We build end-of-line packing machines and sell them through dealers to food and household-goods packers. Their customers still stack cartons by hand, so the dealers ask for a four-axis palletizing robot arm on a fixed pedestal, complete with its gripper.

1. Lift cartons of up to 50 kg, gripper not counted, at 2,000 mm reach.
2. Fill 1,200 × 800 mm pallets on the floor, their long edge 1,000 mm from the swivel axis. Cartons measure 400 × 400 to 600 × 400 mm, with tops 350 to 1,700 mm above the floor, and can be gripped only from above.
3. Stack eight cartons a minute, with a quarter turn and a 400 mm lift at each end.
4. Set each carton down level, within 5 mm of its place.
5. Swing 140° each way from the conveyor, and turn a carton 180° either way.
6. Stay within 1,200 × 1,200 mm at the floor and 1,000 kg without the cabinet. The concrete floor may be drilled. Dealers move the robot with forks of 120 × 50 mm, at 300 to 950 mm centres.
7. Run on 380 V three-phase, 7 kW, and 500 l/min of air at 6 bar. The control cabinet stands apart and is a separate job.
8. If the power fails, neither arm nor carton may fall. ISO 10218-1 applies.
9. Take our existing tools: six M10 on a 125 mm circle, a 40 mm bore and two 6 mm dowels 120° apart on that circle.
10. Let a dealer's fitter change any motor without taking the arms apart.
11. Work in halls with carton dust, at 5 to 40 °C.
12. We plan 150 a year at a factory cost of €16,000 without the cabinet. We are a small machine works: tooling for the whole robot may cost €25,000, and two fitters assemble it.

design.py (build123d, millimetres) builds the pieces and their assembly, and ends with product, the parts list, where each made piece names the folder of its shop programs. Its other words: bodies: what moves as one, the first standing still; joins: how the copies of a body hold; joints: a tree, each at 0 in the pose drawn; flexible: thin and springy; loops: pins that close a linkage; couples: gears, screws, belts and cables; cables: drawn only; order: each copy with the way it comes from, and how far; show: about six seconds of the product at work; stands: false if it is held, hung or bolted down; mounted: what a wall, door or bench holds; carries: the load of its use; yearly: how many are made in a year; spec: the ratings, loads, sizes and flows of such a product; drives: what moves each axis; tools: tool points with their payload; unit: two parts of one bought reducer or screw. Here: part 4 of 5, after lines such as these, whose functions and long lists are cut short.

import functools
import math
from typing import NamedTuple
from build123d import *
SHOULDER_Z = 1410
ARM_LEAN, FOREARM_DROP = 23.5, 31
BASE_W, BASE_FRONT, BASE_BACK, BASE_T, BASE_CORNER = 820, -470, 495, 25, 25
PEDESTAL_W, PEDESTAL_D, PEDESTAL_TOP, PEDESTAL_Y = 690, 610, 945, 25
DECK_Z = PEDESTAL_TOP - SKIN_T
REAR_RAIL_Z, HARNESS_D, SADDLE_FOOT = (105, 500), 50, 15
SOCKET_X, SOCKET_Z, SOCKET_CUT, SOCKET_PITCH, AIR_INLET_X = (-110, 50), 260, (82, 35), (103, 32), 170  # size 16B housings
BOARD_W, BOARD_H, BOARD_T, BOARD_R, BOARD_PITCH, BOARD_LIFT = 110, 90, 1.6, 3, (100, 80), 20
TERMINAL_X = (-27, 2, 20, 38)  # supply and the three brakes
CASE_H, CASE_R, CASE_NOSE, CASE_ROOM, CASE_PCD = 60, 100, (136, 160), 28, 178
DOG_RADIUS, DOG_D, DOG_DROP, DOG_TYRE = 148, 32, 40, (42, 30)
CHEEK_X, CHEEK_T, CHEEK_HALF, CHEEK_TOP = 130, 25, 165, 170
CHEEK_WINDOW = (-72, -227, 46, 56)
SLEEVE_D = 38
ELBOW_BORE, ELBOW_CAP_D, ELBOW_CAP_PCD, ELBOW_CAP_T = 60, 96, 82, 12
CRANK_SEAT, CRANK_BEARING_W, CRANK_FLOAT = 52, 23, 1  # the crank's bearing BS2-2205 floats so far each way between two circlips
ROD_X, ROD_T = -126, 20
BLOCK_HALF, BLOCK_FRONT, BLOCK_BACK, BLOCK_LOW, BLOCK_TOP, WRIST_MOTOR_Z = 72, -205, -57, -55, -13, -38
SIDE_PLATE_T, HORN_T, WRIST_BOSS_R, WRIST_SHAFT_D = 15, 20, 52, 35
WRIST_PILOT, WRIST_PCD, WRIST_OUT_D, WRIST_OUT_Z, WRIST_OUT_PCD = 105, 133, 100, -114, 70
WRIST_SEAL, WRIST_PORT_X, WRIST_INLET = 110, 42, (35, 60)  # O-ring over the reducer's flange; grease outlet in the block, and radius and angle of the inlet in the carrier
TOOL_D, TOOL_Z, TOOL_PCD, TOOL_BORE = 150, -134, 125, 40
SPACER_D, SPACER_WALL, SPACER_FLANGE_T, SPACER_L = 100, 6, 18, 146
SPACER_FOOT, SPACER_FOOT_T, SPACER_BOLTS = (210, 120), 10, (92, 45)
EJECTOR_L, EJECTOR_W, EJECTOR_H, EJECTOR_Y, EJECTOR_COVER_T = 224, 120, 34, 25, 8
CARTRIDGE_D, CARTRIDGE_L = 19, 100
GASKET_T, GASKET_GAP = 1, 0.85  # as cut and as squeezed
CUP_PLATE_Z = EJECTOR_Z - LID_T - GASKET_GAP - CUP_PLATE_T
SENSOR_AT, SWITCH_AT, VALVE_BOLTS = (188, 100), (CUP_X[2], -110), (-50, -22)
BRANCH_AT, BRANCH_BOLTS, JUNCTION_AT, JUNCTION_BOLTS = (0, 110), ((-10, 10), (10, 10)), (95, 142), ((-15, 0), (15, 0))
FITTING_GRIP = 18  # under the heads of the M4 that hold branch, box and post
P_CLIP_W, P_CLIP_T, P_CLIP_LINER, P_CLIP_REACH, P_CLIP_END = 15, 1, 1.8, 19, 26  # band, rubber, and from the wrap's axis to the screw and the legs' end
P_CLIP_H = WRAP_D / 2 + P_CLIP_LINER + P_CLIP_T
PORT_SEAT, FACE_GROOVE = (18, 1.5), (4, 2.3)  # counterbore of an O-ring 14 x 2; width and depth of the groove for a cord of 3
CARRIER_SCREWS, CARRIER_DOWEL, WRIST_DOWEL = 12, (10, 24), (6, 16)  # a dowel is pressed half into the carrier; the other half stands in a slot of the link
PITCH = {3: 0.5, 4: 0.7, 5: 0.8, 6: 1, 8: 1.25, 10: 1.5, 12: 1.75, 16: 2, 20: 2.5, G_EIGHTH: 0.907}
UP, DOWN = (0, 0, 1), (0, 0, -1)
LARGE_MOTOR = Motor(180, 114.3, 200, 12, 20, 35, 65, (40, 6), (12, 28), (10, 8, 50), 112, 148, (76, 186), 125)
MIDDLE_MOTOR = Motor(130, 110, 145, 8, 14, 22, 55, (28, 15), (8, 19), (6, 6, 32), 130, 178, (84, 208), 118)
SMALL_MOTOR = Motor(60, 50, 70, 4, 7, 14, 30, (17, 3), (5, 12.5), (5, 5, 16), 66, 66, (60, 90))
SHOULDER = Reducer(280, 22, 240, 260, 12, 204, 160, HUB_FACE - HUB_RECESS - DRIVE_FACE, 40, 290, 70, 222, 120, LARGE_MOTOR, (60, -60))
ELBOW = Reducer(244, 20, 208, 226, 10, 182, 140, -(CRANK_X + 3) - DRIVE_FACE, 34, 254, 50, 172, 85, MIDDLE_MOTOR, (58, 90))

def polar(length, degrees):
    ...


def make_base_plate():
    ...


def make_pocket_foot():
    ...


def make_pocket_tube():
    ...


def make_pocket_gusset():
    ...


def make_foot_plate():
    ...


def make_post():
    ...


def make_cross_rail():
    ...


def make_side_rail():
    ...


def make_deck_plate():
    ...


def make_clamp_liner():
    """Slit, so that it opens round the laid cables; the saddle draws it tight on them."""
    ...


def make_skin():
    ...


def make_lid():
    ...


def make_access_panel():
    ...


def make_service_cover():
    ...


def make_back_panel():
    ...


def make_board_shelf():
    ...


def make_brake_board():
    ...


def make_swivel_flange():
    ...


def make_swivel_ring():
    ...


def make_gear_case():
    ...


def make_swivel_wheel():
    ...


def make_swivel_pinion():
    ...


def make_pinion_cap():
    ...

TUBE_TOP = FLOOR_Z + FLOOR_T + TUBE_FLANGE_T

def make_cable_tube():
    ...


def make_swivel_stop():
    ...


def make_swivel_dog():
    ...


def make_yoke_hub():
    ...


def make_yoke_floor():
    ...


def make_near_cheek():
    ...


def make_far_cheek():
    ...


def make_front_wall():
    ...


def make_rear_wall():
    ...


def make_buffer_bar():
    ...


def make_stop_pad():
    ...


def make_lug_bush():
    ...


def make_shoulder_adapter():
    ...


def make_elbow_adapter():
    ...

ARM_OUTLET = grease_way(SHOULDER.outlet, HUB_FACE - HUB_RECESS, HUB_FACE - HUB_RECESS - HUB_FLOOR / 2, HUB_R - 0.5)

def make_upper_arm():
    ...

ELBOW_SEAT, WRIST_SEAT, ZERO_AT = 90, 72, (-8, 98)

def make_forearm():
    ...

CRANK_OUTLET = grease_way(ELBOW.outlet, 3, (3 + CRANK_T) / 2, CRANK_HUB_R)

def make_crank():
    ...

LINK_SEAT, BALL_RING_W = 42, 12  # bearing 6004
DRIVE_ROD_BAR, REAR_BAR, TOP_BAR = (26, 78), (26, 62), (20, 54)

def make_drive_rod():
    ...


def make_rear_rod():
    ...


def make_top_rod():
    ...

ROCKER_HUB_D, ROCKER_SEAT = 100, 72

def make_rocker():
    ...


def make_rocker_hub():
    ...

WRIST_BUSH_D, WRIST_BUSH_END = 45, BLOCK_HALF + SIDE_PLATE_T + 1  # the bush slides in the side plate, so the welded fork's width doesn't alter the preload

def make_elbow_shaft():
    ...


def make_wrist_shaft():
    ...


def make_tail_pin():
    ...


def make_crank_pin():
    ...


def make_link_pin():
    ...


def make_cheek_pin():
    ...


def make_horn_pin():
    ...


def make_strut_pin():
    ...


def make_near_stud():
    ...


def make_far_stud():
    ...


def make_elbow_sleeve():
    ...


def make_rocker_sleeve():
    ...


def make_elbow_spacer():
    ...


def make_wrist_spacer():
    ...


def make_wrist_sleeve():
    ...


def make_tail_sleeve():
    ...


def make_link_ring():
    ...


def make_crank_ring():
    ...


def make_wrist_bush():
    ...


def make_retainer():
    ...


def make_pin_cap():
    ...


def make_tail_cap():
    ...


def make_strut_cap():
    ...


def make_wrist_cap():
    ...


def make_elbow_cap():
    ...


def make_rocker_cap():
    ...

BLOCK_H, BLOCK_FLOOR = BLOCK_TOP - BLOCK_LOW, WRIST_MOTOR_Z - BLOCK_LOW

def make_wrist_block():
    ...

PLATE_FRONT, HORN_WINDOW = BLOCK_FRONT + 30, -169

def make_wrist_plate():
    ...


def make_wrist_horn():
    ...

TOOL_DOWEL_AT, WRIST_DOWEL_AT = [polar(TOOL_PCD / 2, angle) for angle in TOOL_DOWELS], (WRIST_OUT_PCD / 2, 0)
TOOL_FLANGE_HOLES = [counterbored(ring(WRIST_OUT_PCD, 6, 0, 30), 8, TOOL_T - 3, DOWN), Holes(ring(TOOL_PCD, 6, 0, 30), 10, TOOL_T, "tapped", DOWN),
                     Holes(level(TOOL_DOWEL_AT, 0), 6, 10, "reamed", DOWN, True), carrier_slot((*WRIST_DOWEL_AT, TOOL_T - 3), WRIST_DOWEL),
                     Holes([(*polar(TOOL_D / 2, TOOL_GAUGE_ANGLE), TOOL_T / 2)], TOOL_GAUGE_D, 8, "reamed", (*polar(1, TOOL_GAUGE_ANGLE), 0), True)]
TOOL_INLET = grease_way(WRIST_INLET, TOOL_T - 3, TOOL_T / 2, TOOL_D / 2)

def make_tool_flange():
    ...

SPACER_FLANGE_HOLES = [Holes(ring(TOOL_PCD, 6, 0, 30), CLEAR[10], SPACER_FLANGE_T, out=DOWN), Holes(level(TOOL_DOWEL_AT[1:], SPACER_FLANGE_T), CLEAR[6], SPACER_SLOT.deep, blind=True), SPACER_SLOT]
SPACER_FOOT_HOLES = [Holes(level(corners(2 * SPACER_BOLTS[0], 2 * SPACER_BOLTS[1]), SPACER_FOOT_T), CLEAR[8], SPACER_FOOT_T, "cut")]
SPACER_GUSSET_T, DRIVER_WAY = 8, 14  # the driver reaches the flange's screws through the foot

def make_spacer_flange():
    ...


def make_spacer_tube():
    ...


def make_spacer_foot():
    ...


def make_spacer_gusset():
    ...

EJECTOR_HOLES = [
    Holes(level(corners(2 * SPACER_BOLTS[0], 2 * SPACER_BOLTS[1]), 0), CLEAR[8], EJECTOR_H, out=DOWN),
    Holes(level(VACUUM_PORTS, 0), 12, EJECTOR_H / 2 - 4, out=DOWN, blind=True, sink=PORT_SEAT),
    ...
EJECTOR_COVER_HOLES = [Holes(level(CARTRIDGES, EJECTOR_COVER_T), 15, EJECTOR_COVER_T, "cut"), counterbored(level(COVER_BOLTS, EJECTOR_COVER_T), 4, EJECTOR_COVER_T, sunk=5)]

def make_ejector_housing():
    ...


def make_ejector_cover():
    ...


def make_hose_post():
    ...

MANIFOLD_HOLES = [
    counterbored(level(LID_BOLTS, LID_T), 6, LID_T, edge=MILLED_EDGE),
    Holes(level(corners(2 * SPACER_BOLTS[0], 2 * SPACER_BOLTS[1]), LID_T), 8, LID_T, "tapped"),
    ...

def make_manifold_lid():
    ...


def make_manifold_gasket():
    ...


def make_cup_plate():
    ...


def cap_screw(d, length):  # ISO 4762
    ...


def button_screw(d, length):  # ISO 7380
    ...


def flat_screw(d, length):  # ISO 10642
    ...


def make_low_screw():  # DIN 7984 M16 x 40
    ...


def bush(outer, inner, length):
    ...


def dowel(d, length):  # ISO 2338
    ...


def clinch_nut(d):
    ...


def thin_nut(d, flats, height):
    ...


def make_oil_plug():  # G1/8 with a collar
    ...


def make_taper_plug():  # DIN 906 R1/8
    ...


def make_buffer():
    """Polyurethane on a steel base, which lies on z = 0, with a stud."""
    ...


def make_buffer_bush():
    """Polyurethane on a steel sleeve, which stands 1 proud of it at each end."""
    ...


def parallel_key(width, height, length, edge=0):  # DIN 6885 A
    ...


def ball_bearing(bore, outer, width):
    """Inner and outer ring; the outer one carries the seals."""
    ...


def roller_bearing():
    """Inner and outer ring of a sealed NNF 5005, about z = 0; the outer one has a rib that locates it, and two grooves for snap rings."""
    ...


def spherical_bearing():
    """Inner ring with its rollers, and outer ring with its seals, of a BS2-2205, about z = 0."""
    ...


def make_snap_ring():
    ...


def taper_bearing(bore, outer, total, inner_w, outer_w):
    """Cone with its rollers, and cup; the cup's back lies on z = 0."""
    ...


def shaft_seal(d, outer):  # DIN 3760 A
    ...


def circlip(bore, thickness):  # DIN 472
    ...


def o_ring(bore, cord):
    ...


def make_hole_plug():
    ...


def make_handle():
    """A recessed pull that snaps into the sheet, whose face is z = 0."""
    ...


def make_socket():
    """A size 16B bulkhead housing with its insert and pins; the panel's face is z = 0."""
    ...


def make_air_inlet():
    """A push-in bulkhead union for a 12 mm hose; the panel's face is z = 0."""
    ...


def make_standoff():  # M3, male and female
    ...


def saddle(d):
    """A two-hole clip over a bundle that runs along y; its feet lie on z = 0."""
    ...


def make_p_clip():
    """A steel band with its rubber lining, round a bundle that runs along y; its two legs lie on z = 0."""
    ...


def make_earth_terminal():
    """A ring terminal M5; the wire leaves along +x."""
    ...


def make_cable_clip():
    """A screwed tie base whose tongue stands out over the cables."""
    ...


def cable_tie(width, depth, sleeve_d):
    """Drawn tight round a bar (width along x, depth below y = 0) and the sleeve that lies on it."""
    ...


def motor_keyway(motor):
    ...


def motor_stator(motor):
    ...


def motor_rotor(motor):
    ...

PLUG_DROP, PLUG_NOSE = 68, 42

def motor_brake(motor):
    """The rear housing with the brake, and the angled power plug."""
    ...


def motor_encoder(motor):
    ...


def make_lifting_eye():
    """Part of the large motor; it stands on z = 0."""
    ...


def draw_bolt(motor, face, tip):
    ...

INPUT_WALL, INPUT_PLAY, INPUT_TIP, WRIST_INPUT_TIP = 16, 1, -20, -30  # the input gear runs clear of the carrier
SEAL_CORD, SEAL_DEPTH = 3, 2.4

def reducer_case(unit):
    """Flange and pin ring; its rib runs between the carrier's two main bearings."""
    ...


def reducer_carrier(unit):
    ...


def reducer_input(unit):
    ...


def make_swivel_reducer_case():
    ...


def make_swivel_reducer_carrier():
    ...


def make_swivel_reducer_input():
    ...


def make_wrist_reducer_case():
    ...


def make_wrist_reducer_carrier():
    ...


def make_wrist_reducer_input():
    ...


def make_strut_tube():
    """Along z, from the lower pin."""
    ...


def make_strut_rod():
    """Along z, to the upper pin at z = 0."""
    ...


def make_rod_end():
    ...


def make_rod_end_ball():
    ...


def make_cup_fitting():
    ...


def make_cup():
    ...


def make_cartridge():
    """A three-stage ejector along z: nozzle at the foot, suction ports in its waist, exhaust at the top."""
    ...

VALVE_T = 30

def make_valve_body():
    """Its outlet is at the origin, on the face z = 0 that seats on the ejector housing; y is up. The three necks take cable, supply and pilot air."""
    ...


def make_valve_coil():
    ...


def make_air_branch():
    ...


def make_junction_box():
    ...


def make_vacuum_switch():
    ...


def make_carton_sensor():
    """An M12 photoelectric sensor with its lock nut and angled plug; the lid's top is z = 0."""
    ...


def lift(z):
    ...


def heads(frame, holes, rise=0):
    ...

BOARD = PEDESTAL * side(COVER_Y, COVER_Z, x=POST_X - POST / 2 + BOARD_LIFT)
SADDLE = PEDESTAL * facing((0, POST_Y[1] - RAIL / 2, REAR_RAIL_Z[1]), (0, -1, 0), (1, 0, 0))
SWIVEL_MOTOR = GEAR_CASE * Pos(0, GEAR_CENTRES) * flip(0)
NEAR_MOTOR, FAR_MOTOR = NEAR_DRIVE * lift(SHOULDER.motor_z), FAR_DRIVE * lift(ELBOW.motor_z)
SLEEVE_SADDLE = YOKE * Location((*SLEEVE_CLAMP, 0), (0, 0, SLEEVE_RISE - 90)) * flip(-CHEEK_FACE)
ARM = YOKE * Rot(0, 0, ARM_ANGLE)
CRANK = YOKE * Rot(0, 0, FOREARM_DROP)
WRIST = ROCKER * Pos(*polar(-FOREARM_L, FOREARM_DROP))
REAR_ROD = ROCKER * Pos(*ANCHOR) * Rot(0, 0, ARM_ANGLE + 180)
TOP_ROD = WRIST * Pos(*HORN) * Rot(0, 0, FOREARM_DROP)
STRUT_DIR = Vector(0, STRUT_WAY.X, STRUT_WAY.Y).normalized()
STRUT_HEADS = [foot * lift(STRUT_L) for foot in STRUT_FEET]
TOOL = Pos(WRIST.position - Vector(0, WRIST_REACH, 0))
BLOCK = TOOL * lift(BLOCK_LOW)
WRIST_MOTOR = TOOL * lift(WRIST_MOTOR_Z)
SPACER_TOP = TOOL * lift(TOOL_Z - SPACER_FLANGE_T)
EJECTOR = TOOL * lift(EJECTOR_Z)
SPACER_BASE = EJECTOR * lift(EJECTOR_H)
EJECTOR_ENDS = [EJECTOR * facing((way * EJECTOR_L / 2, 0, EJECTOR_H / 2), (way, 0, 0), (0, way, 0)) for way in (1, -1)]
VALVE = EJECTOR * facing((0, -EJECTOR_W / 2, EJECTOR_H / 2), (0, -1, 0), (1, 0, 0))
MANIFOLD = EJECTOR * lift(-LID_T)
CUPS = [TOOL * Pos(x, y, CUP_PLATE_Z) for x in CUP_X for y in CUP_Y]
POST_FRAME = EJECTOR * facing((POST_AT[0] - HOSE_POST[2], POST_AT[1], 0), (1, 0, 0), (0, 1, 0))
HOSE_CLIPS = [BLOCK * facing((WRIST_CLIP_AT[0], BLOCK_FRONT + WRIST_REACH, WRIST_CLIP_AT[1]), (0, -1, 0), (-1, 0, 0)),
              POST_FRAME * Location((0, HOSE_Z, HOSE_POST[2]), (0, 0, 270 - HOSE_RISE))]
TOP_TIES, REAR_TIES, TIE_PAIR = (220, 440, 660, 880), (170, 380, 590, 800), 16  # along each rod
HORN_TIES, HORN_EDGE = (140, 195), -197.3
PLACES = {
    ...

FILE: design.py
    "tool": {
        "Wrist reducer carrier": [BLOCK],
        "Tool flange": [TOOL * lift(TOOL_Z)],
        "Carrier seal": heads(TOOL * lift(TOOL_Z), TOOL_INLET[0], PORT_SEAT[1] / 2),
        "Taper plug": heads(TOOL * lift(TOOL_Z), TOOL_INLET[2], -0.5),
        "Tool flange screw": heads(TOOL * lift(TOOL_Z), TOOL_FLANGE_HOLES[0]),
        "Wrist dowel": [TOOL * Pos(*WRIST_DOWEL_AT, WRIST_OUT_Z - WRIST_DOWEL[1] / 2)],
        "Tool dowel": [TOOL * Pos(*at, TOOL_Z - 11) for at in TOOL_DOWEL_AT],
        "Spacer flange": [SPACER_TOP],
        "Spacer tube": [SPACER_TOP * lift(-SPACER_L)],
        "Spacer foot": [SPACER_BASE],
        "Spacer gusset": [SPACER_BASE * Rot(0, 0, turn) * Location((SPACER_D / 2, SPACER_GUSSET_T / 2, SPACER_FOOT_T), (90, 0, 0)) for turn in (0, 180)],
        "Spacer washer": heads(SPACER_TOP, SPACER_FLANGE_HOLES[0]),
        "Spacer screw": heads(SPACER_TOP, SPACER_FLANGE_HOLES[0], 2),
        "Ejector housing": [EJECTOR],
        "Ejector cover": EJECTOR_ENDS,
        "Ejector cover screw": [h for end in EJECTOR_ENDS for h in heads(end, EJECTOR_COVER_HOLES[1])],
        "Ejector cartridge": [end * Pos(y, 0, -CARTRIDGE_L) for end in EJECTOR_ENDS for y in (-EJECTOR_Y, EJECTOR_Y)],
        "Port seal": [h for row in EJECTOR_HOLES[1:3] for h in heads(EJECTOR, row, PORT_SEAT[1] / 2)],
        "Gripper screw": heads(SPACER_BASE, SPACER_FOOT_HOLES[0]),
        "Valve body": [VALVE],
        "Valve coil": [VALVE],
        "Valve screw": [VALVE * Pos(x, 0, VALVE_T) for x in VALVE_BOLTS],
        "Manifold lid": [MANIFOLD],
        "Manifold gasket": [MANIFOLD * lift(-(GASKET_T + GASKET_GAP) / 2)],
        "Cup plate": [TOOL * lift(CUP_PLATE_Z)],
        "Manifold screw": heads(MANIFOLD, MANIFOLD_HOLES[0]),
        "Vacuum switch": [EJECTOR * Pos(*SWITCH_AT)],
        "Carton sensor": [EJECTOR * Location((*SENSOR_AT, 0), (0, 0, 180))],
        "Air branch": [EJECTOR * Pos(*BRANCH_AT)],
        "Junction box": [EJECTOR * Pos(*JUNCTION_AT)],
        "Hose post": [POST_FRAME],
        "Hose clip": HOSE_CLIPS[1:],
        "Hose clip screw": [HOSE_CLIPS[1] * Pos(P_CLIP_REACH, 0, 2 * P_CLIP_T)],
        "Fitting screw": heads(MANIFOLD, MANIFOLD_HOLES[-1], FITTING_GRIP),
        "Cup fitting": CUPS,
        "Cup": CUPS,
    },
    "wrist rotor": {
        "Wrist reducer input": [BLOCK],
        "Wrist motor rotor": [WRIST_MOTOR],
        "Wrist key": [WRIST_MOTOR * motor_keyway(SMALL_MOTOR)],
        "Wrist input screw": heads(BLOCK, draw_bolt(SMALL_MOTOR, BLOCK_FLOOR, WRIST_INPUT_TIP)),
    },
}


def places(name):
    return [place for body in PLACES.values() for place in body.get(name, [])]


def copies(name, piece):
    return [place * piece for place in places(name)]


if __name__ == "__main__":
    link_inner, link_outer = ball_bearing(20, 42, 12)
    drive_inner, drive_outer = roller_bearing()
    crank_inner, crank_outer = spherical_bearing()
    rocker_inner, rocker_outer = ball_bearing(50, ROCKER_SEAT, 12)
    elbow_cone, elbow_cup = taper_bearing(50, ELBOW_SEAT, 21.75, 20, 17)
    wrist_cone, wrist_cup = taper_bearing(WRIST_SHAFT_D, WRIST_SEAT, 18.25, 17, 15)
    assembly = Compound(children=[
        *copies("Base plate", make_base_plate()),  # Base plate
        *copies("Pocket foot", make_pocket_foot()),  # Pocket foot
        *copies("Pocket tube", make_pocket_tube()),  # Pocket tube
        *copies("Pocket gusset", make_pocket_gusset()),  # Pocket gusset
        *copies("Pocket washer", bush(30, 17, 3)),  # Pocket washer
        *copies("Pocket screw", cap_screw(16, 45)),  # Pocket screw
        *copies("Foot plate", make_foot_plate()),  # Foot plate
        *copies("Post", make_post()),  # Post
        *copies("Cross rail", make_cross_rail()),  # Cross rail
        *copies("Side rail", make_side_rail()),  # Side rail
        *copies("Deck plate", make_deck_plate()),  # Deck plate
        *copies("Board shelf", make_board_shelf()),  # Board shelf
        *copies("Foot screw", flat_screw(16, 45)),  # Foot screw
        *copies("Clamp liner", make_clamp_liner()),  # Clamp liner
        *copies("Cable clamp", saddle(HARNESS_D)),  # Cable clamp
        *copies("Clamp screw", cap_screw(5, 10)),  # Clamp screw
        *copies("Earth terminal", make_earth_terminal()),  # Earth terminal
        *copies("Earth washer", bush(10, 5.3, 0.6)),  # Earth washer
        *copies("Earth screw", cap_screw(5, 10)),  # Earth screw
        *copies("Skin", make_skin()),  # Skin
        *copies("Lid", make_lid()),  # Lid
        *copies("Access panel", make_access_panel()),  # Access panel
        *copies("Panel screw", button_screw(5, 10)),  # Panel screw
        *copies("Handle", make_handle()),  # Handle
        *copies("Service cover", make_service_cover()),  # Service cover
        *copies("Cover nut", clinch_nut(4)),  # Cover nut
        *copies("Cover screw", button_screw(4, 8)),  # Cover screw
        *copies("Side plug", make_hole_plug()),  # Side plug
        *copies("Lid plug", make_hole_plug()),  # Lid plug
        *copies("Back panel", make_back_panel()),  # Back panel
        *copies("Back nut", clinch_nut(5)),  # Back nut
        *copies("Back screw", button_screw(5, 10)),  # Back screw
        *copies("Power socket", make_socket()),  # Power socket
        *copies("Signal socket", make_socket()),  # Signal socket
        *copies("Socket nut", clinch_nut(4)),  # Socket nut
        *copies("Socket screw", cap_screw(4, 10)),  # Socket screw
        *copies("Air inlet", make_air_inlet()),  # Air inlet
        *copies("Inlet nut", thin_nut(20, 26, 6)),  # Inlet nut
        *copies("Standoff", make_standoff()),  # Standoff
        *copies("Brake board", make_brake_board()),  # Brake board
        *copies("Board screw", button_screw(3, 6)),  # Board screw
        *copies("Swivel flange", make_swivel_flange()),  # Swivel flange
        *copies("Flange screw", cap_screw(12, 45)),  # Flange screw
        *copies("Swivel ring", make_swivel_ring()),  # Swivel ring
        *copies("Swivel stop", make_swivel_stop()),  # Swivel stop
        *copies("Stop screw", cap_screw(10, 35)),  # Stop screw
        *copies("Stop anchor screw", cap_screw(16, 50)),  # Stop anchor screw
        *copies("Swivel reducer case", make_swivel_reducer_case()),  # Swivel reducer case
        *copies("Swivel reducer carrier", make_swivel_reducer_carrier()),  # Swivel reducer carrier
        *copies("Swivel reducer input", make_swivel_reducer_input()),  # Swivel reducer input
        *copies("Neck screw", cap_screw(10, 120)),  # Neck screw
        *copies("Swivel wheel", make_swivel_wheel()),  # Swivel wheel
        *copies("Wheel screw", cap_screw(6, 35)),  # Wheel screw
        *copies("Gear case", make_gear_case()),  # Gear case
        *copies("Case dowel", dowel(8, 24)),  # Case dowel
        *copies("Case screw", cap_screw(8, 75)),  # Case screw
        *copies("Nose screw", cap_screw(8, 30)),  # Nose screw
        *copies("Tube seal", shaft_seal(60, 80)),  # Tube seal
        *copies("Swivel motor stator", motor_stator(MIDDLE_MOTOR)),  # Swivel motor stator
        *copies("Swivel motor rotor", motor_rotor(MIDDLE_MOTOR)),  # Swivel motor rotor
        *copies("Swivel motor brake", motor_brake(MIDDLE_MOTOR)),  # Swivel motor brake
        *copies("Swivel motor encoder", motor_encoder(MIDDLE_MOTOR)),  # Swivel motor encoder
        *copies("Swivel key", parallel_key(*MIDDLE_MOTOR.key, 0.3)),  # Swivel key
        *copies("Swivel flange seal", o_ring(MIDDLE_MOTOR.seal, SEAL_CORD)),  # Swivel flange seal
        *copies("Swivel motor screw", cap_screw(8, 30)),  # Swivel motor screw
        *copies("Swivel pinion", make_swivel_pinion()),  # Swivel pinion
        *copies("Pinion cap", make_pinion_cap()),  # Pinion cap
        *copies("Pinion screw", cap_screw(8, 25)),  # Pinion screw
        *copies("Yoke hub", make_yoke_hub()),  # Yoke hub
        *copies("Yoke floor", make_yoke_floor()),  # Yoke floor
        *copies("Near cheek", make_near_cheek()),  # Near cheek
        *copies("Far cheek", make_far_cheek()),  # Far cheek
        *copies("Front wall", make_front_wall()),  # Front wall
        *copies("Rear wall", make_rear_wall()),  # Rear wall
        *copies("Buffer bar", make_buffer_bar()),  # Buffer bar
        *copies("Bar screw", cap_screw(12, 60)),  # Bar screw
        *copies("Arm buffer", make_buffer()),  # Arm buffer
        *copies("Carrier dowel", dowel(*CARRIER_DOWEL)),  # Carrier dowel
        *copies("Yoke screw", cap_screw(12, 60)),  # Yoke screw
        *copies("Swivel dog", make_swivel_dog()),  # Swivel dog
        *copies("Dog tyre", bush(DOG_TYRE[0], DOG_D - 0.5, DOG_TYRE[1])),  # Dog tyre
        *copies("Cable tube", make_cable_tube()),  # Cable tube
        *copies("Tube screw", button_screw(5, 16)),  # Tube screw
        *copies("Stop pad", make_stop_pad()),  # Stop pad
        *copies("Pad washer", bush(12, 6.4, 1.6)),  # Pad washer
        *copies("Pad screw", cap_screw(6, 30)),  # Pad screw
        *copies("Cable clip", make_cable_clip()),  # Cable clip
        *copies("Clip screw", button_screw(5, 10)),  # Clip screw
        *copies("Sleeve clamp", saddle(SLEEVE_D)),  # Sleeve clamp
        *copies("Lug bush", make_lug_bush()),  # Lug bush
        *copies("Lug screw", button_screw(10, 25)),  # Lug screw
        *copies("Shoulder reducer case", reducer_case(SHOULDER)),  # Shoulder reducer case
        *copies("Shoulder reducer carrier", reducer_carrier(SHOULDER)),  # Shoulder reducer carrier
        *copies("Shoulder reducer input", reducer_input(SHOULDER)),  # Shoulder reducer input
        *copies("Shoulder input screw", cap_screw(12, 80)),  # Shoulder input screw
        *copies("Shoulder carrier screw", cap_screw(12, 100)),  # Shoulder carrier screw
        *copies("Shoulder O ring", o_ring(SHOULDER.pilot - 5, SEAL_CORD)),  # Shoulder O ring
        *copies("Shoulder adapter", make_shoulder_adapter()),  # Shoulder adapter
        *copies("Shoulder case screw", cap_screw(12, 90)),  # Shoulder case screw
        *copies("Elbow reducer case", reducer_case(ELBOW)),  # Elbow reducer case
        *copies("Elbow reducer carrier", reducer_carrier(ELBOW)),  # Elbow reducer carrier
        *copies("Elbow reducer input", reducer_input(ELBOW)),  # Elbow reducer input
        *copies("Elbow input screw", cap_screw(8, 55)),  # Elbow input screw
        *copies("Elbow carrier screw", cap_screw(10, 100)),  # Elbow carrier screw
        *copies("Elbow O ring", o_ring(ELBOW.pilot - 5, SEAL_CORD)),  # Elbow O ring
        *copies("Elbow adapter", make_elbow_adapter()),  # Elbow adapter
        *copies("Elbow case screw", cap_screw(10, 70)),  # Elbow case screw
        *copies("Grease plug", make_oil_plug()),  # Grease plug
        *copies("Taper plug", make_taper_plug()),  # Taper plug
        *copies("Carrier seal", o_ring(14, 2)),  # Carrier seal
        *copies("Shoulder motor stator", motor_stator(LARGE_MOTOR)),  # Shoulder motor stator
        *copies("Shoulder motor rotor", motor_rotor(LARGE_MOTOR)),  # Shoulder motor rotor
        *copies("Shoulder motor brake", motor_brake(LARGE_MOTOR)),  # Shoulder motor brake
        *copies("Shoulder motor encoder", motor_encoder(LARGE_MOTOR)),  # Shoulder motor encoder
        *copies("Shoulder key", parallel_key(*LARGE_MOTOR.key, 0.5)),  # Shoulder key
        *copies("Shoulder flange seal", o_ring(LARGE_MOTOR.seal, SEAL_CORD)),  # Shoulder flange seal
        *copies("Shoulder motor screw", cap_screw(12, 40)),  # Shoulder motor screw
        *copies("Shoulder motor eye", make_lifting_eye()),  # Shoulder motor eye
        *copies("Elbow motor stator", motor_stator(MIDDLE_MOTOR)),  # Elbow motor stator
        *copies("Elbow motor rotor", motor_rotor(MIDDLE_MOTOR)),  # Elbow motor rotor
        *copies("Elbow motor brake", motor_brake(MIDDLE_MOTOR)),  # Elbow motor brake
        *copies("Elbow motor encoder", motor_encoder(MIDDLE_MOTOR)),  # Elbow motor encoder
        *copies("Elbow key", parallel_key(*MIDDLE_MOTOR.key, 0.3)),  # Elbow key
        *copies("Elbow flange seal", o_ring(MIDDLE_MOTOR.seal, SEAL_CORD)),  # Elbow flange seal
        *copies("Elbow motor screw", cap_screw(8, 30)),  # Elbow motor screw
        *copies("Upper arm", make_upper_arm()),  # Upper arm
        *copies("Crank buffer", make_buffer_bush()),  # Crank buffer
        *copies("Buffer screw", make_low_screw()),  # Buffer screw
        *copies("Crank", make_crank()),  # Crank
        *copies("Crank pin", make_crank_pin()),  # Crank pin
        *copies("Crank screw", flat_screw(10, 40)),  # Crank screw
        *copies("Crank ring", make_crank_ring()),  # Crank ring
        *copies("Drive rod", make_drive_rod()),  # Drive rod
        *copies("Drive bearing outer", drive_outer),  # Drive bearing outer
        *copies("Drive bearing inner", drive_inner),  # Drive bearing inner
        *copies("Drive snap ring", make_snap_ring()),  # Drive snap ring
        *copies("Crank bearing outer", crank_outer),  # Crank bearing outer
        *copies("Crank bearing inner", crank_inner),  # Crank bearing inner
        *copies("Crank circlip", circlip(CRANK_SEAT, 2)),  # Crank circlip
        *copies("Forearm", make_forearm()),  # Forearm
        *copies("Zero screw", cap_screw(12, 12)),  # Zero screw
        *copies("Elbow spacer", make_elbow_spacer()),  # Elbow spacer
        *copies("Elbow bearing cup", elbow_cup),  # Elbow bearing cup
        *copies("Elbow bearing cone", elbow_cone),  # Elbow bearing cone
        *copies("Elbow seal", shaft_seal(ELBOW_BORE, ELBOW_SEAT)),  # Elbow seal
        *copies("Elbow shaft", make_elbow_shaft()),  # Elbow shaft
        *copies("Elbow sleeve", make_elbow_sleeve()),  # Elbow sleeve
        *copies("Elbow cap", make_elbow_cap()),  # Elbow cap
        *copies("Elbow cap screw", cap_screw(5, 16)),  # Elbow cap screw
        *copies("Elbow shaft screw", flat_screw(12, 30)),  # Elbow shaft screw
        *copies("Rocker sleeve", make_rocker_sleeve()),  # Rocker sleeve
        *copies("Retainer", make_retainer()),  # Retainer
        *copies("Retainer screw", flat_screw(12, 30)),  # Retainer screw
        *copies("Rocker bearing inner", rocker_inner),  # Rocker bearing inner
        *copies("Rocker bearing outer", rocker_outer),  # Rocker bearing outer
        *copies("Rocker hub", make_rocker_hub()),  # Rocker hub
        *copies("Rocker", make_rocker()),  # Rocker
        *copies("Rocker cap", make_rocker_cap()),  # Rocker cap
        *copies("Rocker screw", cap_screw(5, 35)),  # Rocker screw
        *copies("Tail pin", make_tail_pin()),  # Tail pin
        *copies("Tail sleeve", make_tail_sleeve()),  # Tail sleeve
        *copies("Tail cap", make_tail_cap()),  # Tail cap
        *copies("Tail cap screw", cap_screw(4, 12)),  # Tail cap screw
        *copies("Rear rod", make_rear_rod()),  # Rear rod
        *copies("Top rod", make_top_rod()),  # Top rod
        *copies("Link bearing outer", link_outer),  # Link bearing outer
        *copies("Link bearing inner", link_inner),  # Link bearing inner
        *copies("Link circlip", circlip(LINK_SEAT, 1.75)),  # Link circlip
        *copies("Link pin", make_link_pin()),  # Link pin
        *copies("Cheek pin", make_cheek_pin()),  # Cheek pin
        *copies("Horn pin", make_horn_pin()),  # Horn pin
        *copies("Link ring", make_link_ring()),  # Link ring
        *copies("Pin cap", make_pin_cap()),  # Pin cap
        *copies("Pin screw", button_screw(8, 16)),  # Pin screw
        *copies("Link screw", button_screw(8, 16)),  # Link screw
        *copies("Strut pin", make_strut_pin()),  # Strut pin
        *copies("Strut washer", bush(30, 17, 3)),  # Strut washer
        *copies("Near stud", make_near_stud()),  # Near stud
        *copies("Far stud", make_far_stud()),  # Far stud
        *copies("Strut cap", make_strut_cap()),  # Strut cap

        *copies("Strut screw", button_screw(8, 16)),  # Strut screw
        *copies("Strut tube", make_strut_tube()),  # Strut tube
        *copies("Strut rod", make_strut_rod()),  # Strut rod
        *copies("Rod end", make_rod_end()),  # Rod end
        *copies("Rod end ball", make_rod_end_ball()),  # Rod end ball
        *copies("Jam nut", thin_nut(16, 24, 8)),  # Jam nut
        *copies("Wrist spacer", make_wrist_spacer()),  # Wrist spacer
        *copies("Wrist bearing cup", wrist_cup),  # Wrist bearing cup
        *copies("Wrist bearing cone", wrist_cone),  # Wrist bearing cone
        *copies("Wrist seal", shaft_seal(WRIST_BUSH_D, WRIST_SEAT)),  # Wrist seal
        *copies("Wrist shaft", make_wrist_shaft()),  # Wrist shaft
        *copies("Wrist sleeve", make_wrist_sleeve()),  # Wrist sleeve
        *copies("Wrist bush", make_wrist_bush()),  # Wrist bush
        *copies("Wrist cap", make_wrist_cap()),  # Wrist cap
        *copies("Wrist shaft screw", button_screw(10, 25)),  # Wrist shaft screw
        *copies("Wrist block", make_wrist_block()),  # Wrist block
        *copies("Wrist plate", make_wrist_plate()),  # Wrist plate
        *copies("Wrist horn", make_wrist_horn()),  # Wrist horn
        *copies("Horn screw", cap_screw(6, 25)),  # Horn screw
        *copies("Wrist reducer case", make_wrist_reducer_case()),  # Wrist reducer case
        *copies("Wrist reducer carrier", make_wrist_reducer_carrier()),  # Wrist reducer carrier
        *copies("Wrist reducer input", make_wrist_reducer_input()),  # Wrist reducer input
        *copies("Wrist input screw", cap_screw(5, 20)),  # Wrist input screw
        *copies("Wrist O ring", o_ring(WRIST_SEAL, SEAL_CORD)),  # Wrist O ring
        *copies("Wrist dowel", dowel(*WRIST_DOWEL)),  # Wrist dowel
        *copies("Wrist case screw", cap_screw(6, 25)),  # Wrist case screw
        *copies("Wrist motor stator", motor_stator(SMALL_MOTOR)),  # Wrist motor stator
        *copies("Wrist motor rotor", motor_rotor(SMALL_MOTOR)),  # Wrist motor rotor
        *copies("Wrist motor encoder", motor_encoder(SMALL_MOTOR)),  # Wrist motor encoder
        *copies("Wrist key", parallel_key(*SMALL_MOTOR.key, 0.3)),  # Wrist key
        *copies("Wrist motor screw", cap_screw(4, 16)),  # Wrist motor screw
        *copies("Tool flange", make_tool_flange()),  # Tool flange
        *copies("Tool flange screw", cap_screw(8, 25)),  # Tool flange screw
        *copies("Tool dowel", dowel(6, 20)),  # Tool dowel
        *copies("Spacer flange", make_spacer_flange()),  # Spacer flange
        *copies("Spacer tube", make_spacer_tube()),  # Spacer tube
        *copies("Spacer foot", make_spacer_foot()),  # Spacer foot
        *copies("Spacer gusset", make_spacer_gusset()),  # Spacer gusset
        *copies("Spacer washer", bush(20, 10.5, 2)),  # Spacer washer
        *copies("Spacer screw", cap_screw(10, 40)),  # Spacer screw
        *copies("Ejector housing", make_ejector_housing()),  # Ejector housing
        *copies("Ejector cover", make_ejector_cover()),  # Ejector cover
        *copies("Ejector cover screw", cap_screw(4, 10)),  # Ejector cover screw
        *copies("Ejector cartridge", make_cartridge()),  # Ejector cartridge
        *copies("Port seal", o_ring(14, 2)),  # Port seal
        *copies("Gripper screw", cap_screw(8, 55)),  # Gripper screw
        *copies("Valve body", make_valve_body()),  # Valve body
        *copies("Valve coil", make_valve_coil()),  # Valve coil
        *copies("Valve screw", cap_screw(5, 40)),  # Valve screw
        *copies("Manifold lid", make_manifold_lid()),  # Manifold lid
        *copies("Manifold gasket", make_manifold_gasket()),  # Manifold gasket
        *copies("Cup plate", make_cup_plate()),  # Cup plate
        *copies("Manifold screw", cap_screw(6, 25)),  # Manifold screw
        *copies("Vacuum switch", make_vacuum_switch()),  # Vacuum switch
        *copies("Carton sensor", make_carton_sensor()),  # Carton sensor
        *copies("Air branch", make_air_branch()),  # Air branch
        *copies("Junction box", make_junction_box()),  # Junction box
        *copies("Hose post", make_hose_post()),  # Hose post
        *copies("Hose clip", make_p_clip()),  # Hose clip
        *copies("Hose clip screw", cap_screw(6, 12)),  # Hose clip screw
        *copies("Fitting screw", cap_screw(4, 25)),  # Fitting screw
        *copies("Cup fitting", make_cup_fitting()),  # Cup fitting
        *copies("Cup", make_cup()),  # Cup
        *copies("Top tie", cable_tie(ROD_T, TOP_BAR[1] - TOP_BAR[0], SLEEVE_D)),  # Top tie
        *copies("Rear tie", cable_tie(ROD_T, REAR_BAR[1] - REAR_BAR[0], SLEEVE_D)),  # Rear tie
        *copies("Horn tie", cable_tie(HORN_T, HORN_WINDOW - HORN_EDGE, SLEEVE_D)),  # Horn tie
    ])


S235, S355, DC01, C45, ALLOY, AL, A356, POM = "mild steel S235", "structural steel S355", "steel DC01", "steel C45", "alloy steel 42CrMo4", "aluminium 6061-T6", "aluminium A356", "acetal (POM)"
# The two arms come from the foundry in T6, and the 42CrMo4 bar is bought quenched and tempered; neither treatment is a step here
WHITE, RED, ZINC, BLACKENED = "#dcdedb paint", "#c41e28 paint", "zinc steel", "blackened steel"
LARGE_SERVO = "AC servo motor, 180 frame, 2.9 kW 380 V, 18.6 N m at 1500 rpm, 45 N m peak, 3000 rpm at most, with 24 V 50 N m brake, shaft seal, absolute encoder and thermal protector"
MIDDLE_SERVO = "AC servo motor, 130 frame, 1.8 kW 380 V, 11.5 N m at 1500 rpm and 8.4 A, 29 N m peak, 3000 rpm at most, with 24 V 16 N m brake, shaft seal, absolute encoder and thermal protector"
SMALL_SERVO = "AC servo motor, 60 frame, 0.4 kW, 1.27 N m at 3000 rpm, 3.8 N m peak, 5000 rpm at most, with shaft seal, absolute encoder and thermal protector"
SWIVEL_REDUCER = "hollow cycloidal reducer, size 120, 37 to 1, 1176 N m, 2940 N m peak, with main bearings for 3920 N m"
SHOULDER_REDUCER = "cycloidal reducer, size 160, 121 to 1, 1560 N m, with main bearings and input gear"
ELBOW_REDUCER = "cycloidal reducer, size 110, 121 to 1, 1070 N m, with main bearings and input gear"
WRIST_REDUCER = "cycloidal reducer, size 20, 81 to 1, 167 N m, with main bearings and input gear"
ELBOW_BEARING, WRIST_BEARING = "taper roller bearing 30210, 50 x 90 x 21.75", "taper roller bearing 30207, 35 x 72 x 18.25"
DRIVE_BEARING = "sealed double-row cylindrical roller bearing NNF 5005, 25 x 47 x 30"
CRANK_BEARING = "sealed spherical roller bearing BS2-2205-2RS, 25 x 52 x 23"
ROCKER_BEARING = "ball bearing 6910-2RS, 50 x 72 x 12"
STRUT = "tension gas spring 20/42, stroke 200, length 600 shut, 1500 N, M16 studs"
ROD_END = "female rod end M16, right-hand, bore 16, 28.5 kN"
CUP = "carton suction cup 41 mm with deep bellows, red silicone, G1/8 male with captive seal and flow restrictor, 42 N"
AIR_VALVE = "solenoid valve 3/2, normally open, base-mounted, pilot-operated, 24 V 3 W, 10 bar"  # the carton stays held if the 24 V fail


def made(folder, material, finish, *planned):
    return {"folder": folder, "material": material, "finish": finish} | ({"threads": list(planned)} if planned else {})


def unit(name, material, finish, grams, tapped=()):
    return {"bought": name, "material": material, "finish": finish, "grams": grams} | ({"threads": list(tapped)} if tapped else {})


def male(d, since, to, pitch=0):
    return {"male": True, "d": d, "pitch": pitch or PITCH[d], "from": [0, 0, since], "to": [0, 0, to]}


def female(d, since, to, pitch=0):
    return male(d, since, to, pitch) | {"male": False}


def threads(*rows):
    return [{"male": False, "d": row.d, "pitch": row.lead, "from": list(at), "to": list(Vector(at) - Vector(row.out) * row.deep)} for row in rows if row.kind == "tapped" for at in row.at]


def on(body, *names):
    """The copies of these pieces that move with a body; all of its copies, if none is named."""
    found = []
    for name in names or PLACES[body]:
        before = sum(len(PLACES[other].get(name, [])) for other in list(PLACES)[:list(PLACES).index(body)])
        found += [f"{name}-{before + k + 1}" for k in range(len(PLACES[body][name]))]
    return found


def every(*names):
    return [f"{name}-{k + 1}" for name in names for k in range(len(places(name)))]


def spot(frame, x=0, y=0, z=0):
    return [round(v, 4) for v in (frame * Pos(x, y, z)).position]


def hinge(name, parent, child, frame, limits=None, **more):
    axis = [round(v, 6) for v in Plane(frame).z_dir]
    return {"name": name, "type": "hinge", "on": parent, "moves": child, "at": spot(frame), "axis": axis} | ({"range": limits} if limits else {}) | more


def loop(first, second, frame):
    return {"between": [first, second], "at": spot(frame), "axis": [1, 0, 0]}


def one(name, *numbers):
    return [f"{name}-{k}" for k in numbers]


def put(what, way=UP, travel=100, **more):
    """A step of assembly: a list of copies, a group, or every copy of a piece."""
    names = what if isinstance(what, list) else [what] if what.startswith("@") else every(what)
    return {"put": names} | (more if "path" in more or "in_place" in more else {"from": list(way), "travel": travel} | more)


def group(name, *steps):
    return {"group": name, "steps": list(steps)}


def all_to(names, other, how):
    return [[name, other, how] for name in names]


def each_to(names, others, how):
    return [[name, other, how] for name, other in zip(names, others)]


NEAR, FAR, FRONT, REAR = (1, 0, 0), (-1, 0, 0), (0, -1, 0), (0, 1, 0)
OUTWARD, INWARD = list(STRUT_DIR), list(-STRUT_DIR)


def motor(name, way, *more):
    """A motor with its key, and what is fitted on its shaft, built aside."""
    parts = [piece for piece in (f"{name} motor {part}" for part in ("stator", "rotor", "brake", "encoder", "eye")) if places(piece)]
    return group(f"{name} motor", put(every(*parts)), put(f"{name} key", way, 20), *more)


def capped(cap, screw, way):
    return [put(cap, way, 30), put(screw, way, 40)]


def tapers(joint, k, way):
    return [put([f"{joint} bearing cup-{k}", f"{joint} bearing cone-{k}"], way, 60), put(one(f"{joint} seal", k), way, 30)]


def strut(k, name):
    return group(name, put([f"Strut tube-{k}", f"Strut rod-{k}"]), put(one("Jam nut", k), INWARD, 40), put([f"Rod end-{k}", f"Rod end ball-{k}"], INWARD, 40),
                 put(one("Jam nut", k + 2), OUTWARD, 40), put([f"Rod end-{k + 2}", f"Rod end ball-{k + 2}"], OUTWARD, 40))


def geared_motor(name, way, axis):
    """A motor with the reducer's input gear bolted on its shaft, which points along axis."""
    return motor(name, way, put(f"{name} reducer input", axis, 70), put(f"{name} input screw", axis, 100))


def drive(name, way, *plugs):
    return [put(f"{name} carrier screw", way, 120), put(f"{name} O ring", way, 40), put(f"{name} adapter", way, 140), put(f"{name} case screw", way, 110),
            put(f"{name} flange seal", way, 10), geared_motor(name, *((REAR, FAR) if way == NEAR else (FRONT, NEAR))), put(f"@{name} motor", way, 160), put(f"{name} motor screw", way, 50), put(one("Grease plug", *plugs), way, 20)]


def reducer(name, *more):
    return every(*[f"{name} reducer {part}" for part in ("case", "carrier", *more)])


def grease_port(k, frame, way):
    """The O-ring and the plug of a link's grease way."""
    seal, plug = (tuple(Plane(heads(frame, way[row])[0]).z_dir) for row in (0, 2))
    return [put(one("Carrier seal", k), seal, 10), put(one("Taper plug", k), plug, 20)]


# Screws go in with thread locker; the swivel's flange faces, the cable tube's pilot, the wrist motor's flange and the carriers' screws get liquid sealant;
# each reducer is filled with grease from its lowest plug until it comes out on the other side of the gearing; the adapters' upper plugs only let the air out first.
# None of the three is a piece here
ORDER = [
    group("skin", put("Skin"), put("Cover nut", FAR, 20)),
    group("pedestal", put("Foot plate"), put("Post"), put(one("Cross rail", 1, 2), FRONT), put(one("Cross rail", 3, 4), REAR, 120), put("Side rail", UP, 140),
          put("Board shelf", FAR, 40), put("Deck plate"), put("@skin", FRONT, 700), put("Lid"), put("Base plate", DOWN), put("Foot screw", DOWN, 60)),
    put("@pedestal"),
    put("Standoff", NEAR, 30), put("Brake board", NEAR, 120), put("Board screw", NEAR, 20),
    put("Earth terminal", FRONT, 20), put("Earth washer", FRONT, 20), put("Earth screw", FRONT, 20),
    # Swivel
    group("gear case", put("Gear case"), put("Tube seal", UP, 50), put("Swivel flange seal", DOWN, 10), put(one("Grease plug", 1), DOWN, 20)),
    motor("Swivel", NEAR, put("Swivel pinion", UP, 60), *capped("Pinion cap", "Pinion screw", UP)),
    group("swivel", put("Swivel flange"), put("Case dowel", DOWN, 30), put("Swivel ring"), put(reducer("Swivel", "input"), UP, 140), put("Neck screw", UP, 130), put("Swivel wheel", DOWN, 60), put("Wheel screw", DOWN, 50),
          put("@gear case", DOWN, 60), put("Case screw", DOWN, 90), put("Nose screw", UP, 50), put("Swivel stop", UP, 40), put("Stop screw", UP, 50), put("Stop anchor screw", DOWN, 60),
          put("@Swivel motor", DOWN, 80), put("Swivel motor screw", DOWN, 260), put(one("Carrier dowel", 1), UP, 30)),
    put("@swivel", path=[[0, 0, 80], [0, -100, 0], [0, 0, 250]]), put("Flange screw", UP, 60),
    group("yoke", put("Yoke floor"), put("Yoke hub", DOWN), put("Near cheek"), put("Far cheek"), put("Front wall", FRONT), put("Rear wall", REAR), put("Swivel dog", DOWN, 70),
          put("Dog tyre", DOWN, 40), put("Buffer bar", UP, 40), put("Bar screw", UP, 80), put(one("Arm buffer", 1), UP, 30), put(one("Arm buffer", 2), DOWN, 30), put(one("Grease plug", 2), UP, 20),
          put("Stop pad", UP, 40), put("Pad washer", UP, 30), put("Pad screw", UP, 50), *capped("Lug bush", "Lug screw", NEAR)),
    put("@yoke"), put("Yoke screw", UP, 80), put("Cable tube", UP, 240), put("Tube screw", UP, 30),
    # Rear rod, upper arm, crank and their drives
    group("rear rod", put("Rear rod"), put(["Link bearing outer-1", "Link bearing inner-2"], NEAR, 30), put(["Link bearing outer-2", "Link bearing inner-1"], NEAR, 30),
          put(one("Link circlip", 1, 2), NEAR, 20), put(["Cheek pin-1", "Link pin-1"], FAR, 40), put(one("Link ring", 1, 2), NEAR, 20),
          put(one("Pin cap", 1, 7), NEAR, 20), put(["Pin screw-1", "Link screw-1"], NEAR, 30)),
    put("@rear rod", NEAR, 40), *capped(one("Pin cap", 2), one("Pin screw", 2), FAR),
    group("upper arm", put("Upper arm"), *grease_port(1, ARM, ARM_OUTLET), *capped("Crank buffer", "Buffer screw", FAR)),
    group("shoulder reducer", put(reducer("Shoulder")), put(one("Carrier dowel", 2), FAR, 30)),
    put("@shoulder reducer", NEAR, 120), put("@upper arm", path=[[-17, 0, 0], [0, 0, 400]]), *drive("Shoulder", NEAR, 3, 4),
    group("drive rod", put("Drive rod"), put(every("Drive bearing outer", "Drive bearing inner"), NEAR, 40), put(one("Drive snap ring", 1), NEAR, 20), put(one("Drive snap ring", 2), FAR, 20),
          put(one("Crank circlip", 2), FAR, 20), put(every("Crank bearing outer", "Crank bearing inner"), NEAR, 40), put(one("Crank circlip", 1), NEAR, 20)),
    group("crank", put("Crank"), *grease_port(2, CRANK, CRANK_OUTLET), put("Crank pin", NEAR, 30), put("Crank screw", FAR, 45),
          put("@drive rod", NEAR, 50), put("Crank ring", NEAR, 20), *capped(one("Pin cap", 5), one("Pin screw", 5), NEAR)),
    put("@crank", (0, *polar(1, -14)), 400, turn={"at": [0, 0, SHOULDER_Z], "axis": list(NEAR), "angle": -FOREARM_DROP}),  # turned level, it passes under the rear rod's cap
    group("elbow reducer", put(reducer("Elbow")), put(one("Carrier dowel", 3), NEAR, 30)),
    put("@elbow reducer", FAR, 120), *drive("Elbow", FAR, 5, 6),
    # Forearm
    group("forearm", put("Forearm"), *tapers("Elbow", 1, NEAR), put("Elbow spacer", FAR, 80), *tapers("Elbow", 2, FAR),
          *tapers("Wrist", 1, NEAR), put("Wrist spacer", FAR, 80), *tapers("Wrist", 2, FAR), put("Zero screw", NEAR, 30)),
    put("@forearm", UP, 400), put("Elbow sleeve", FAR), put("Elbow shaft", NEAR, 220), put("Elbow cap", NEAR, 30), put("Elbow cap screw", NEAR, 30), put("Elbow shaft screw", NEAR, 40),
    put("Tail pin", NEAR, 110), put("Tail sleeve", FAR, 42), *capped(one("Pin cap", 6), one("Pin screw", 6), NEAR),
    put("Tail cap", FAR, 10), put(one("Pin screw", 7), FAR, 25), put("Tail cap screw", FAR, 20),
    group("rocker hub", put("Rocker hub"), put(["Rocker bearing outer-2", "Rocker bearing inner-2"], NEAR, 30), put("Rocker sleeve", FAR, 60), put(["Rocker bearing outer-1", "Rocker bearing inner-1"], FAR, 30)),
    put("@rocker hub", FAR, 80), *capped("Retainer", "Retainer screw", FAR),
    # Wrist and levelling rods
    geared_motor("Wrist", NEAR, DOWN),
    group("wrist", put("Wrist block"), put("Wrist plate", NEAR, 30), put(one("Wrist dowel", 1, 2), FAR, 20), put("Wrist horn", FAR, 30), put("Horn screw", FAR, 40),
          *capped(one("Hose clip", 1), one("Hose clip screw", 1), FRONT), put("Wrist O ring", DOWN, 10), put(reducer("Wrist"), DOWN, 40), put("Wrist case screw", DOWN, 40),
          put(one("Grease plug", 7), UP, 20), put("@Wrist motor", UP, 70), put("Wrist motor screw", UP, 30), put("Horn pin", FAR, 40), *capped(one("Pin cap", 12), one("Link screw", 6), NEAR)),
    put("Wrist sleeve", FAR, 40), put("@wrist", FRONT, 200), put("Wrist bush", NEAR, 60), put("Wrist shaft", NEAR, 190),
    *capped(one("Wrist cap", 1), one("Wrist shaft screw", 1), NEAR), *capped(one("Wrist cap", 2), one("Wrist shaft screw", 2), FAR),
    group("top rod", put("Top rod"), put(["Link bearing outer-4", "Link bearing inner-3"], NEAR, 30), put(["Link bearing outer-3", "Link bearing inner-4"], NEAR, 30), put(one("Link circlip", 3, 4), NEAR, 20),
          put(one("Link pin", 2), FAR, 40), put(one("Link ring", 3), NEAR, 20), *capped(one("Pin cap", 9), one("Link screw", 3), NEAR)),
    put("@top rod", FAR, 60), put(one("Link ring", 4), FAR, 20), *capped(one("Pin cap", 11), one("Link screw", 5), FAR),
    put("Rocker", FAR, 50), *capped("Rocker cap", "Rocker screw", FAR), *capped(one("Pin cap", 8, 10), one("Link screw", 2, 4), FAR),
    # Struts. They are hung at 37.5 degrees of forward lean, where they are within 11 of shut, with the rod ends backed off; those are then screwed home.
    put("Near stud", NEAR, 30), put("Far stud", FAR, 30), strut(1, "near strut"), strut(2, "far strut"),
    put("@near strut", NEAR, 60, turn={"at": spot(STRUT_HEADS[0]), "axis": list(NEAR), "angle": -12}), put(one("Strut washer", 1), FRONT, 80), put(one("Strut pin", 1), NEAR, 60),
    put(one("Strut pin", 2), FAR, 40), put(one("Strut washer", 2), FAR, 40), put("@far strut", FAR, 40),
    *capped(one("Pin cap", 3, 4), one("Pin screw", 3, 4), NEAR), put(one("Strut cap", 1, 2, 4), FAR, 10), put(one("Strut screw", 1, 2, 4), FAR, 22), *capped(one("Strut cap", 3), one("Strut screw", 3), NEAR),
    # Gripper
    group("tool flange", put("Tool flange"), *grease_port(3, TOOL, TOOL_INLET)),
    put(one("Wrist dowel", 3), DOWN, 20), put("@tool flange", DOWN, 30), put("Tool flange screw", DOWN, 40), put("Tool dowel", DOWN, 30),
    group("spacer", put("Spacer foot"), put("Spacer tube"), put("Spacer gusset"), put("Spacer flange")), put("@spacer", DOWN, 40),
    *[put(one(name, k + 1), path=[[0, 0, -45], [round(2 * x), round(2 * y), 0]]) for k, (x, y, _) in enumerate(SPACER_FLANGE_HOLES[0].at) for name in ("Spacer washer", "Spacer screw")],
    group("ejector", put("Ejector housing"), *[step for k, way in ((1, NEAR), (2, FAR)) for step in (
        put(one("Ejector cartridge", 2 * k - 1, 2 * k), way, 110), put(one("Ejector cover", k), way, 20), put(one("Ejector cover screw", *range(4 * k - 3, 4 * k + 1)), way, 20))],
        put(one("Port seal", 1, 2, 3, 4), DOWN, 10), put(one("Port seal", 5), FRONT, 10), put(every("Valve body", "Valve coil"), FRONT, 40), put("Valve screw", FRONT, 50)),
    group("gripper", put("Cup plate"), put("Manifold gasket"), put("Manifold lid"), put("Manifold screw", UP, 40), put(every("Cup fitting", "Cup"), DOWN, 20),
          put("Vacuum switch", UP, 20), put("Carton sensor", UP, 70), put(every("Air branch", "Junction box", "Hose post"), UP, 30), put("Fitting screw", UP, 50),
          *capped(one("Hose clip", 2), one("Hose clip screw", 2), NEAR), put("@ejector", UP, 40)),
    put("@gripper", DOWN, 60), *[put(one("Gripper screw", *numbers), path=[[0, 0, 60], [outward, 0, 0]]) for numbers, outward in (((1, 2), -200), ((3, 4), 200))],
    put(every("Top tie", "Rear tie", "Horn tie"), in_place="tied"),
    # Covers
    *capped(one("Cable clip", 1), one("Clip screw", 1, 2), NEAR), *capped(one("Cable clip", 2), one("Clip screw", 3, 4), FAR),
    put("Clamp liner", FRONT, 500), put("Cable clamp", FRONT, 500), put(one("Clamp screw", 1, 2), FRONT, 500), *capped("Sleeve clamp", one("Clamp screw", 3, 4), FAR),
    group("back panel", put("Back panel"), put(one("Back nut", 1, 2, 3, 4), NEAR, 20), put(one("Back nut", 5, 6, 7, 8), FAR, 20), put("Socket nut", FRONT, 20),
          put(every("Power socket", "Signal socket"), REAR, 30), put("Socket screw", REAR, 20), put("Air inlet", REAR, 40), put("Inlet nut", FRONT, 40)),
    put("@back panel", REAR, 60), put(one("Back screw", 1, 2, 3, 4), NEAR, 20), put(one("Back screw", 5, 6, 7, 8), FAR, 20),
    group("access panel", put("Access panel"), put("Handle", FRONT, 30)), put("@access panel", FRONT, 40), put("Panel screw", FRONT, 20),
    put("Service cover", NEAR, 20), put("Cover screw", NEAR, 20), put("Side plug", NEAR, 20), put("Lid plug", UP, 20),
    *[group(f"pocket {k}", put(one("Pocket foot", k)), put(one("Pocket tube", k)), put(one("Pocket gusset", k))) for k in (1, 2, 3, 4)],
    *[put(f"@pocket {k}") for k in (1, 2, 3, 4)], put("Pocket washer", UP, 20), put("Pocket screw", UP, 60),
]

JOINS = [
    *each_to(every("Pocket tube", "Pocket gusset"), 2 * every("Pocket foot"), "weld"), *each_to(every("Pocket gusset"), every("Pocket tube"), "weld"),
    *all_to(every("Post"), "Foot plate-1", "weld"), *all_to(every("Post"), "Deck plate-1", "weld"),
    *each_to(2 * every("Cross rail"), one("Post", 1, 1, 2, 2, 3, 3, 4, 4), "weld"), *each_to(2 * every("Side rail"), one("Post", 1, 3, 2, 4), "weld"),
    *all_to(one("Post", 1, 2), "Board shelf-1", "weld"), *all_to(["Foot plate-1", "Deck plate-1", "Lid-1"], "Skin-1", "weld"),
    *all_to(every("Yoke hub", "Near cheek", "Far cheek", "Front wall", "Rear wall", "Swivel dog"), "Yoke floor-1", "weld"),
    *[join for cheek in every("Near cheek", "Far cheek") for join in all_to(every("Front wall", "Rear wall"), cheek, "weld")],
    ["Wrist plate-1", "Wrist block-1", "weld"],
    *all_to(every("Spacer flange", "Spacer foot", "Spacer gusset"), "Spacer tube-1", "weld"), *all_to(every("Spacer gusset"), "Spacer foot-1", "weld"),
    *all_to(every("Cover nut"), "Skin-1", "press"), *all_to(every("Back nut", "Socket nut"), "Back panel-1", "press"),
    *all_to(every("Case dowel"), "Swivel flange-1", "press"), ["Tube seal-1", "Gear case-1", "press"], *all_to(every("Tool dowel"), "Tool flange-1", "press"),
    *each_to(every("Carrier dowel", "Wrist dowel"), every("Swivel reducer carrier", "Shoulder reducer carrier", "Elbow reducer carrier", "Wrist block", "Wrist block", "Wrist reducer carrier"), "press"), ["Dog tyre-1", "Swivel dog-1", "press"],
    *all_to(every("Rocker bearing outer"), "Rocker hub-1", "press"), *all_to(every("Drive snap ring"), "Drive bearing outer-1", "clamp"),
    *all_to(every(*[f"{joint} {part}" for joint in ("Elbow", "Wrist") for part in ("bearing cup", "seal")]), "Forearm-1", "press"),
    *all_to(every("Handle"), "Access panel-1", "snap"), ["Side plug-1", "Skin-1", "snap"], ["Lid plug-1", "Lid-1", "snap"],
    *all_to(every("Top tie"), "Top rod-1", "tie"), *all_to(every("Rear tie"), "Rear rod-1", "tie"), *all_to(every("Horn tie"), "Wrist horn-1", "tie"),
]


def stations(body, *points):
    """Points of a cable's way on a body; a point may come with its direction."""
    return [(body, Vector(p[:3]), Vector(p[3:]) if len(p) > 3 else None) for p in points]


def headed(way):
    """The way with a direction at each point: where none is given, that from the point before to the one after."""
    before, after = way[:1] + way[:-1], way[1:] + way[-1:]
    return [(body, at, (sum(span.normalized() for span in (b[1] - at, at - a[1]) if span.length) if heading is None else heading).normalized()) for (body, at, heading), a, b in zip(way, before, after)]


def cable(d, finish, way):
    return {"d": d, "finish": finish, "through": [[body, [round(v, 1) for v in at], [round(v, 3) for v in heading]] for body, at, heading in headed(way)]}


def point(frame, at, heading):
    return (*spot(frame, *at), *(Vector(spot(frame, *heading)) - frame.position))


def power_plug(frame, motor, across=0):
    return point(frame, (PLUG_NOSE, -motor.frame / 2 - PLUG_DROP, (motor.stator + motor.body) / 2 + across), FAR)


def encoder_plug(frame, motor):
    return point(frame, (0, 4 - motor.cap[0] / 2 - motor.frame / 2, (motor.body + motor.cap[1]) / 2), REAR)


SOCKET_BACK, SOCKET_LEVEL = PEDESTAL_Y + PEDESTAL_D / 2 - 14, BASE_T + 1 + SOCKET_Z


def from_socket(k, across):
    x = across - SOCKET_X[k]
    return stations("base", (x, SOCKET_BACK, SOCKET_LEVEL, *FRONT), (0.6 * x, 180, SOCKET_LEVEL + 10))


def from_board(k):
    x, y, z = spot(BOARD, TERMINAL_X[k], BOARD_H / 2, BOARD_T + 4)
    return stations("base", (x, y, z, *UP), (x - 45, y + 10, z + 75))


def through_tube(packed, radius, angle):
    """From its place in the saddle's bundle to its place in the cable tube."""
    x, y = polar(radius, angle)
    clamp = Vector(spot(SADDLE, z=HARNESS_D / 2)) + Vector(packed)
    return stations("base", *[(*(clamp + Vector(0, 0, z)), *UP) for z in (-45, 40)], (x, y, 700, *UP), (x, y, DECK_Z - CASE_H - 10, *UP)) + stations("turret", (x, y, TUBE_TOP - 5, *UP))


def through_cheek(way, y, z, *end):
    """Out through a cheek's window."""
    y, z = CHEEK_WINDOW[0] + y, SHOULDER_Z + CHEEK_WINDOW[1] + z
    return stations("turret", (way * 50, y + 20, z), (way * (CHEEK_X + CHEEK_T / 2), y, z, way, 0, 0), *end)


def along_rod(body, frame, places, edge, way):
    return stations(body, *[point(frame, (x, edge + SLEEVE_D / 2, ROD_X + ROD_T / 2), (way, 0, 0)) for x in places])


def wrist_point(x, y, z, *heading):
    return (x, WRIST.position.Y + y, WRIST.position.Z + z, *heading)


def lid_point(x, y, z, *heading):
    return (*spot(EJECTOR, x, y, z), *heading)


HORN_X = -BLOCK_HALF - HORN_T / 2
SLEEVE = headed(
    stations("turret", (-200, 0, 1186, *REAR), *[point(SLEEVE_SADDLE, (0, y, SLEEVE_D / 2), FRONT) for y in (12, -12)], (-175, 142, 1312), (-180, 200, 1380), (-210, 290, 1408), (-230, 345, 1475), (-175, 338, 1545))
    + along_rod("rear rod", REAR_ROD, REAR_TIES[::-1], REAR_BAR[1], -1)
    + stations("rocker", (-190, 600, 2310), (-235, 480, 2300), (-235, 340, 2215), (-215, 180, 2205), (-185, 85, 2300), (-180, 85, 2410), (-168, 112, 2500), (-140, 100, 2555))
    + along_rod("top rod", TOP_ROD, TOP_TIES[::-1], TOP_BAR[1], -1)
    + stations("top rod", (-116, -620, 2172), (-116, -725, 2172))
    + stations("wrist", wrist_point(-112, -265, 350), wrist_point(-95, -238, 265), *[wrist_point(HORN_X, HORN_EDGE - SLEEVE_D / 2, z, *DOWN) for z in HORN_TIES[::-1]], wrist_point(-66, -221, 72), wrist_point(-32, -220, 18)))


WRAP = headed(
    stations("wrist", *[point(HOSE_CLIPS[0], (0, y, P_CLIP_H), REAR) for y in (-12, 12)], wrist_point(20, -242, -92))
    + stations("tool", lid_point(135, -185, 212), lid_point(245, -215, 148), lid_point(285, -145, 92), lid_point(230, -40, 70), *[point(HOSE_CLIPS[1], (0, y, P_CLIP_H), REAR) for y in (-12, 12)]))


def inside(cover, across, out):
    """A way beside the middle of a sleeve or wrap."""
    way, side = [], Vector(across, 0, 0)
    for body, at, heading in cover:
        side = (side - heading * side.dot(heading)).normalized() * abs(across)
        way.append((body, at + side + heading.cross(side).normalized() * out, heading))
    return way


def branch_point(way, y):
    return lid_point(BRANCH_AT[0] + way * 34, BRANCH_AT[1] + y, 11, *FAR)


def junction_point(way, y, heading=FAR):
    return lid_point(JUNCTION_AT[0] + way * 38, JUNCTION_AT[1] + y, 11, *heading)


# Supply and stop circuit. The cabinet stands apart: 380 V three-phase, 7 kW, 16 A, with four servo drives, a 24 V 10 A supply with a buffer battery, and a safety relay.
# When one of its two channels (stop buttons, guard) opens, the drives brake to a stand, the brakes' 24 V is cut, and 0.2 s later the torque. Its two cables plug into the back panel.
#   Power socket, 40 A a pole    swivel drive, 8.4 A, 20 A peak     4 x 2.5 mm2, d 12, to the swivel motor
#                                shoulder drive, 12 A, 28 A peak    4 x 2.5 mm2, d 12, through the cable tube and the near cheek
#                                elbow drive, 8.4 A, 20 A peak      4 x 2.5 mm2, d 12, through the cable tube and the far cheek
#                                wrist drive, 2.8 A, 9.3 A peak     4 x 0.75 mm2, d 8, through the cable tube, the far cheek and the sleeve
#                                protective earth                   4 mm2, d 4, to its own screw on the frame; each motor's green and yellow core earths the link that carries it
#   Signal socket, 10 A a pole   four encoders, 5 V 0.15 A each     3 x 2 x 0.25 mm2, screened, d 7, each beside its motor's power cable
#                                brake supply, 24 V 3 A, the three drives' brake outputs, and the battery's 24 V, which no stop cuts and only a pressed release button draws on:
#                                6 x 0.75 mm2, d 8, to the brake board, whose outputs (0.9 A each, fuse 2 A, clamped at 50 V so that a brake closes in 50 ms)
#                                go to the three brakes by 2 x 0.5 mm2, d 5; lamps and release buttons lie behind the service cover, as a released link falls
#                                gripper, 24 V 0.5 A                5 x 0.34 mm2, d 6, to the junction box: the valve's output, and the inputs of vacuum switch and carton sensor
#   Air inlet, 6 bar             12 mm hose through the cable tube and the sleeve to the branch, and from there to the valve and its pilot
# Hose and gripper cable cross the tool joint in a spiral wrap, 730 long, with a clip at each end. It winds round the spacer, and stays above the lid's edge.
# The peaks last under a second. From the saddle clamp to the cheeks' clips the cables twist 200 degrees a metre, and are of a kind sold for 360.
BLACK, CLEAR_HOSE = "black rubber", "#dcdcdc plastic"
CABLES = [
    cable(12, BLACK, from_socket(0, 28)[:1] + stations("base", (140, 262, 340, *UP), (130, 240, 660), power_plug(SWIVEL_MOTOR, MIDDLE_MOTOR))),
    cable(7, BLACK, from_socket(1, -28)[:1] + stations("base", (-70, 265, 330), (-30, 270, 620), encoder_plug(SWIVEL_MOTOR, MIDDLE_MOTOR))),
    cable(5, BLACK, from_board(1) + stations("base", (190, 50, 580), (140, 200, 690), power_plug(SWIVEL_MOTOR, MIDDLE_MOTOR, 9))),
    cable(12, BLACK, from_socket(0, 12) + through_tube((9.5, -1.5), 16, 0) + through_cheek(1, 0, 8, (225, -30, 1190), (320, 62, 1205), (385, 85, 1238), power_plug(NEAR_MOTOR, LARGE_MOTOR))),
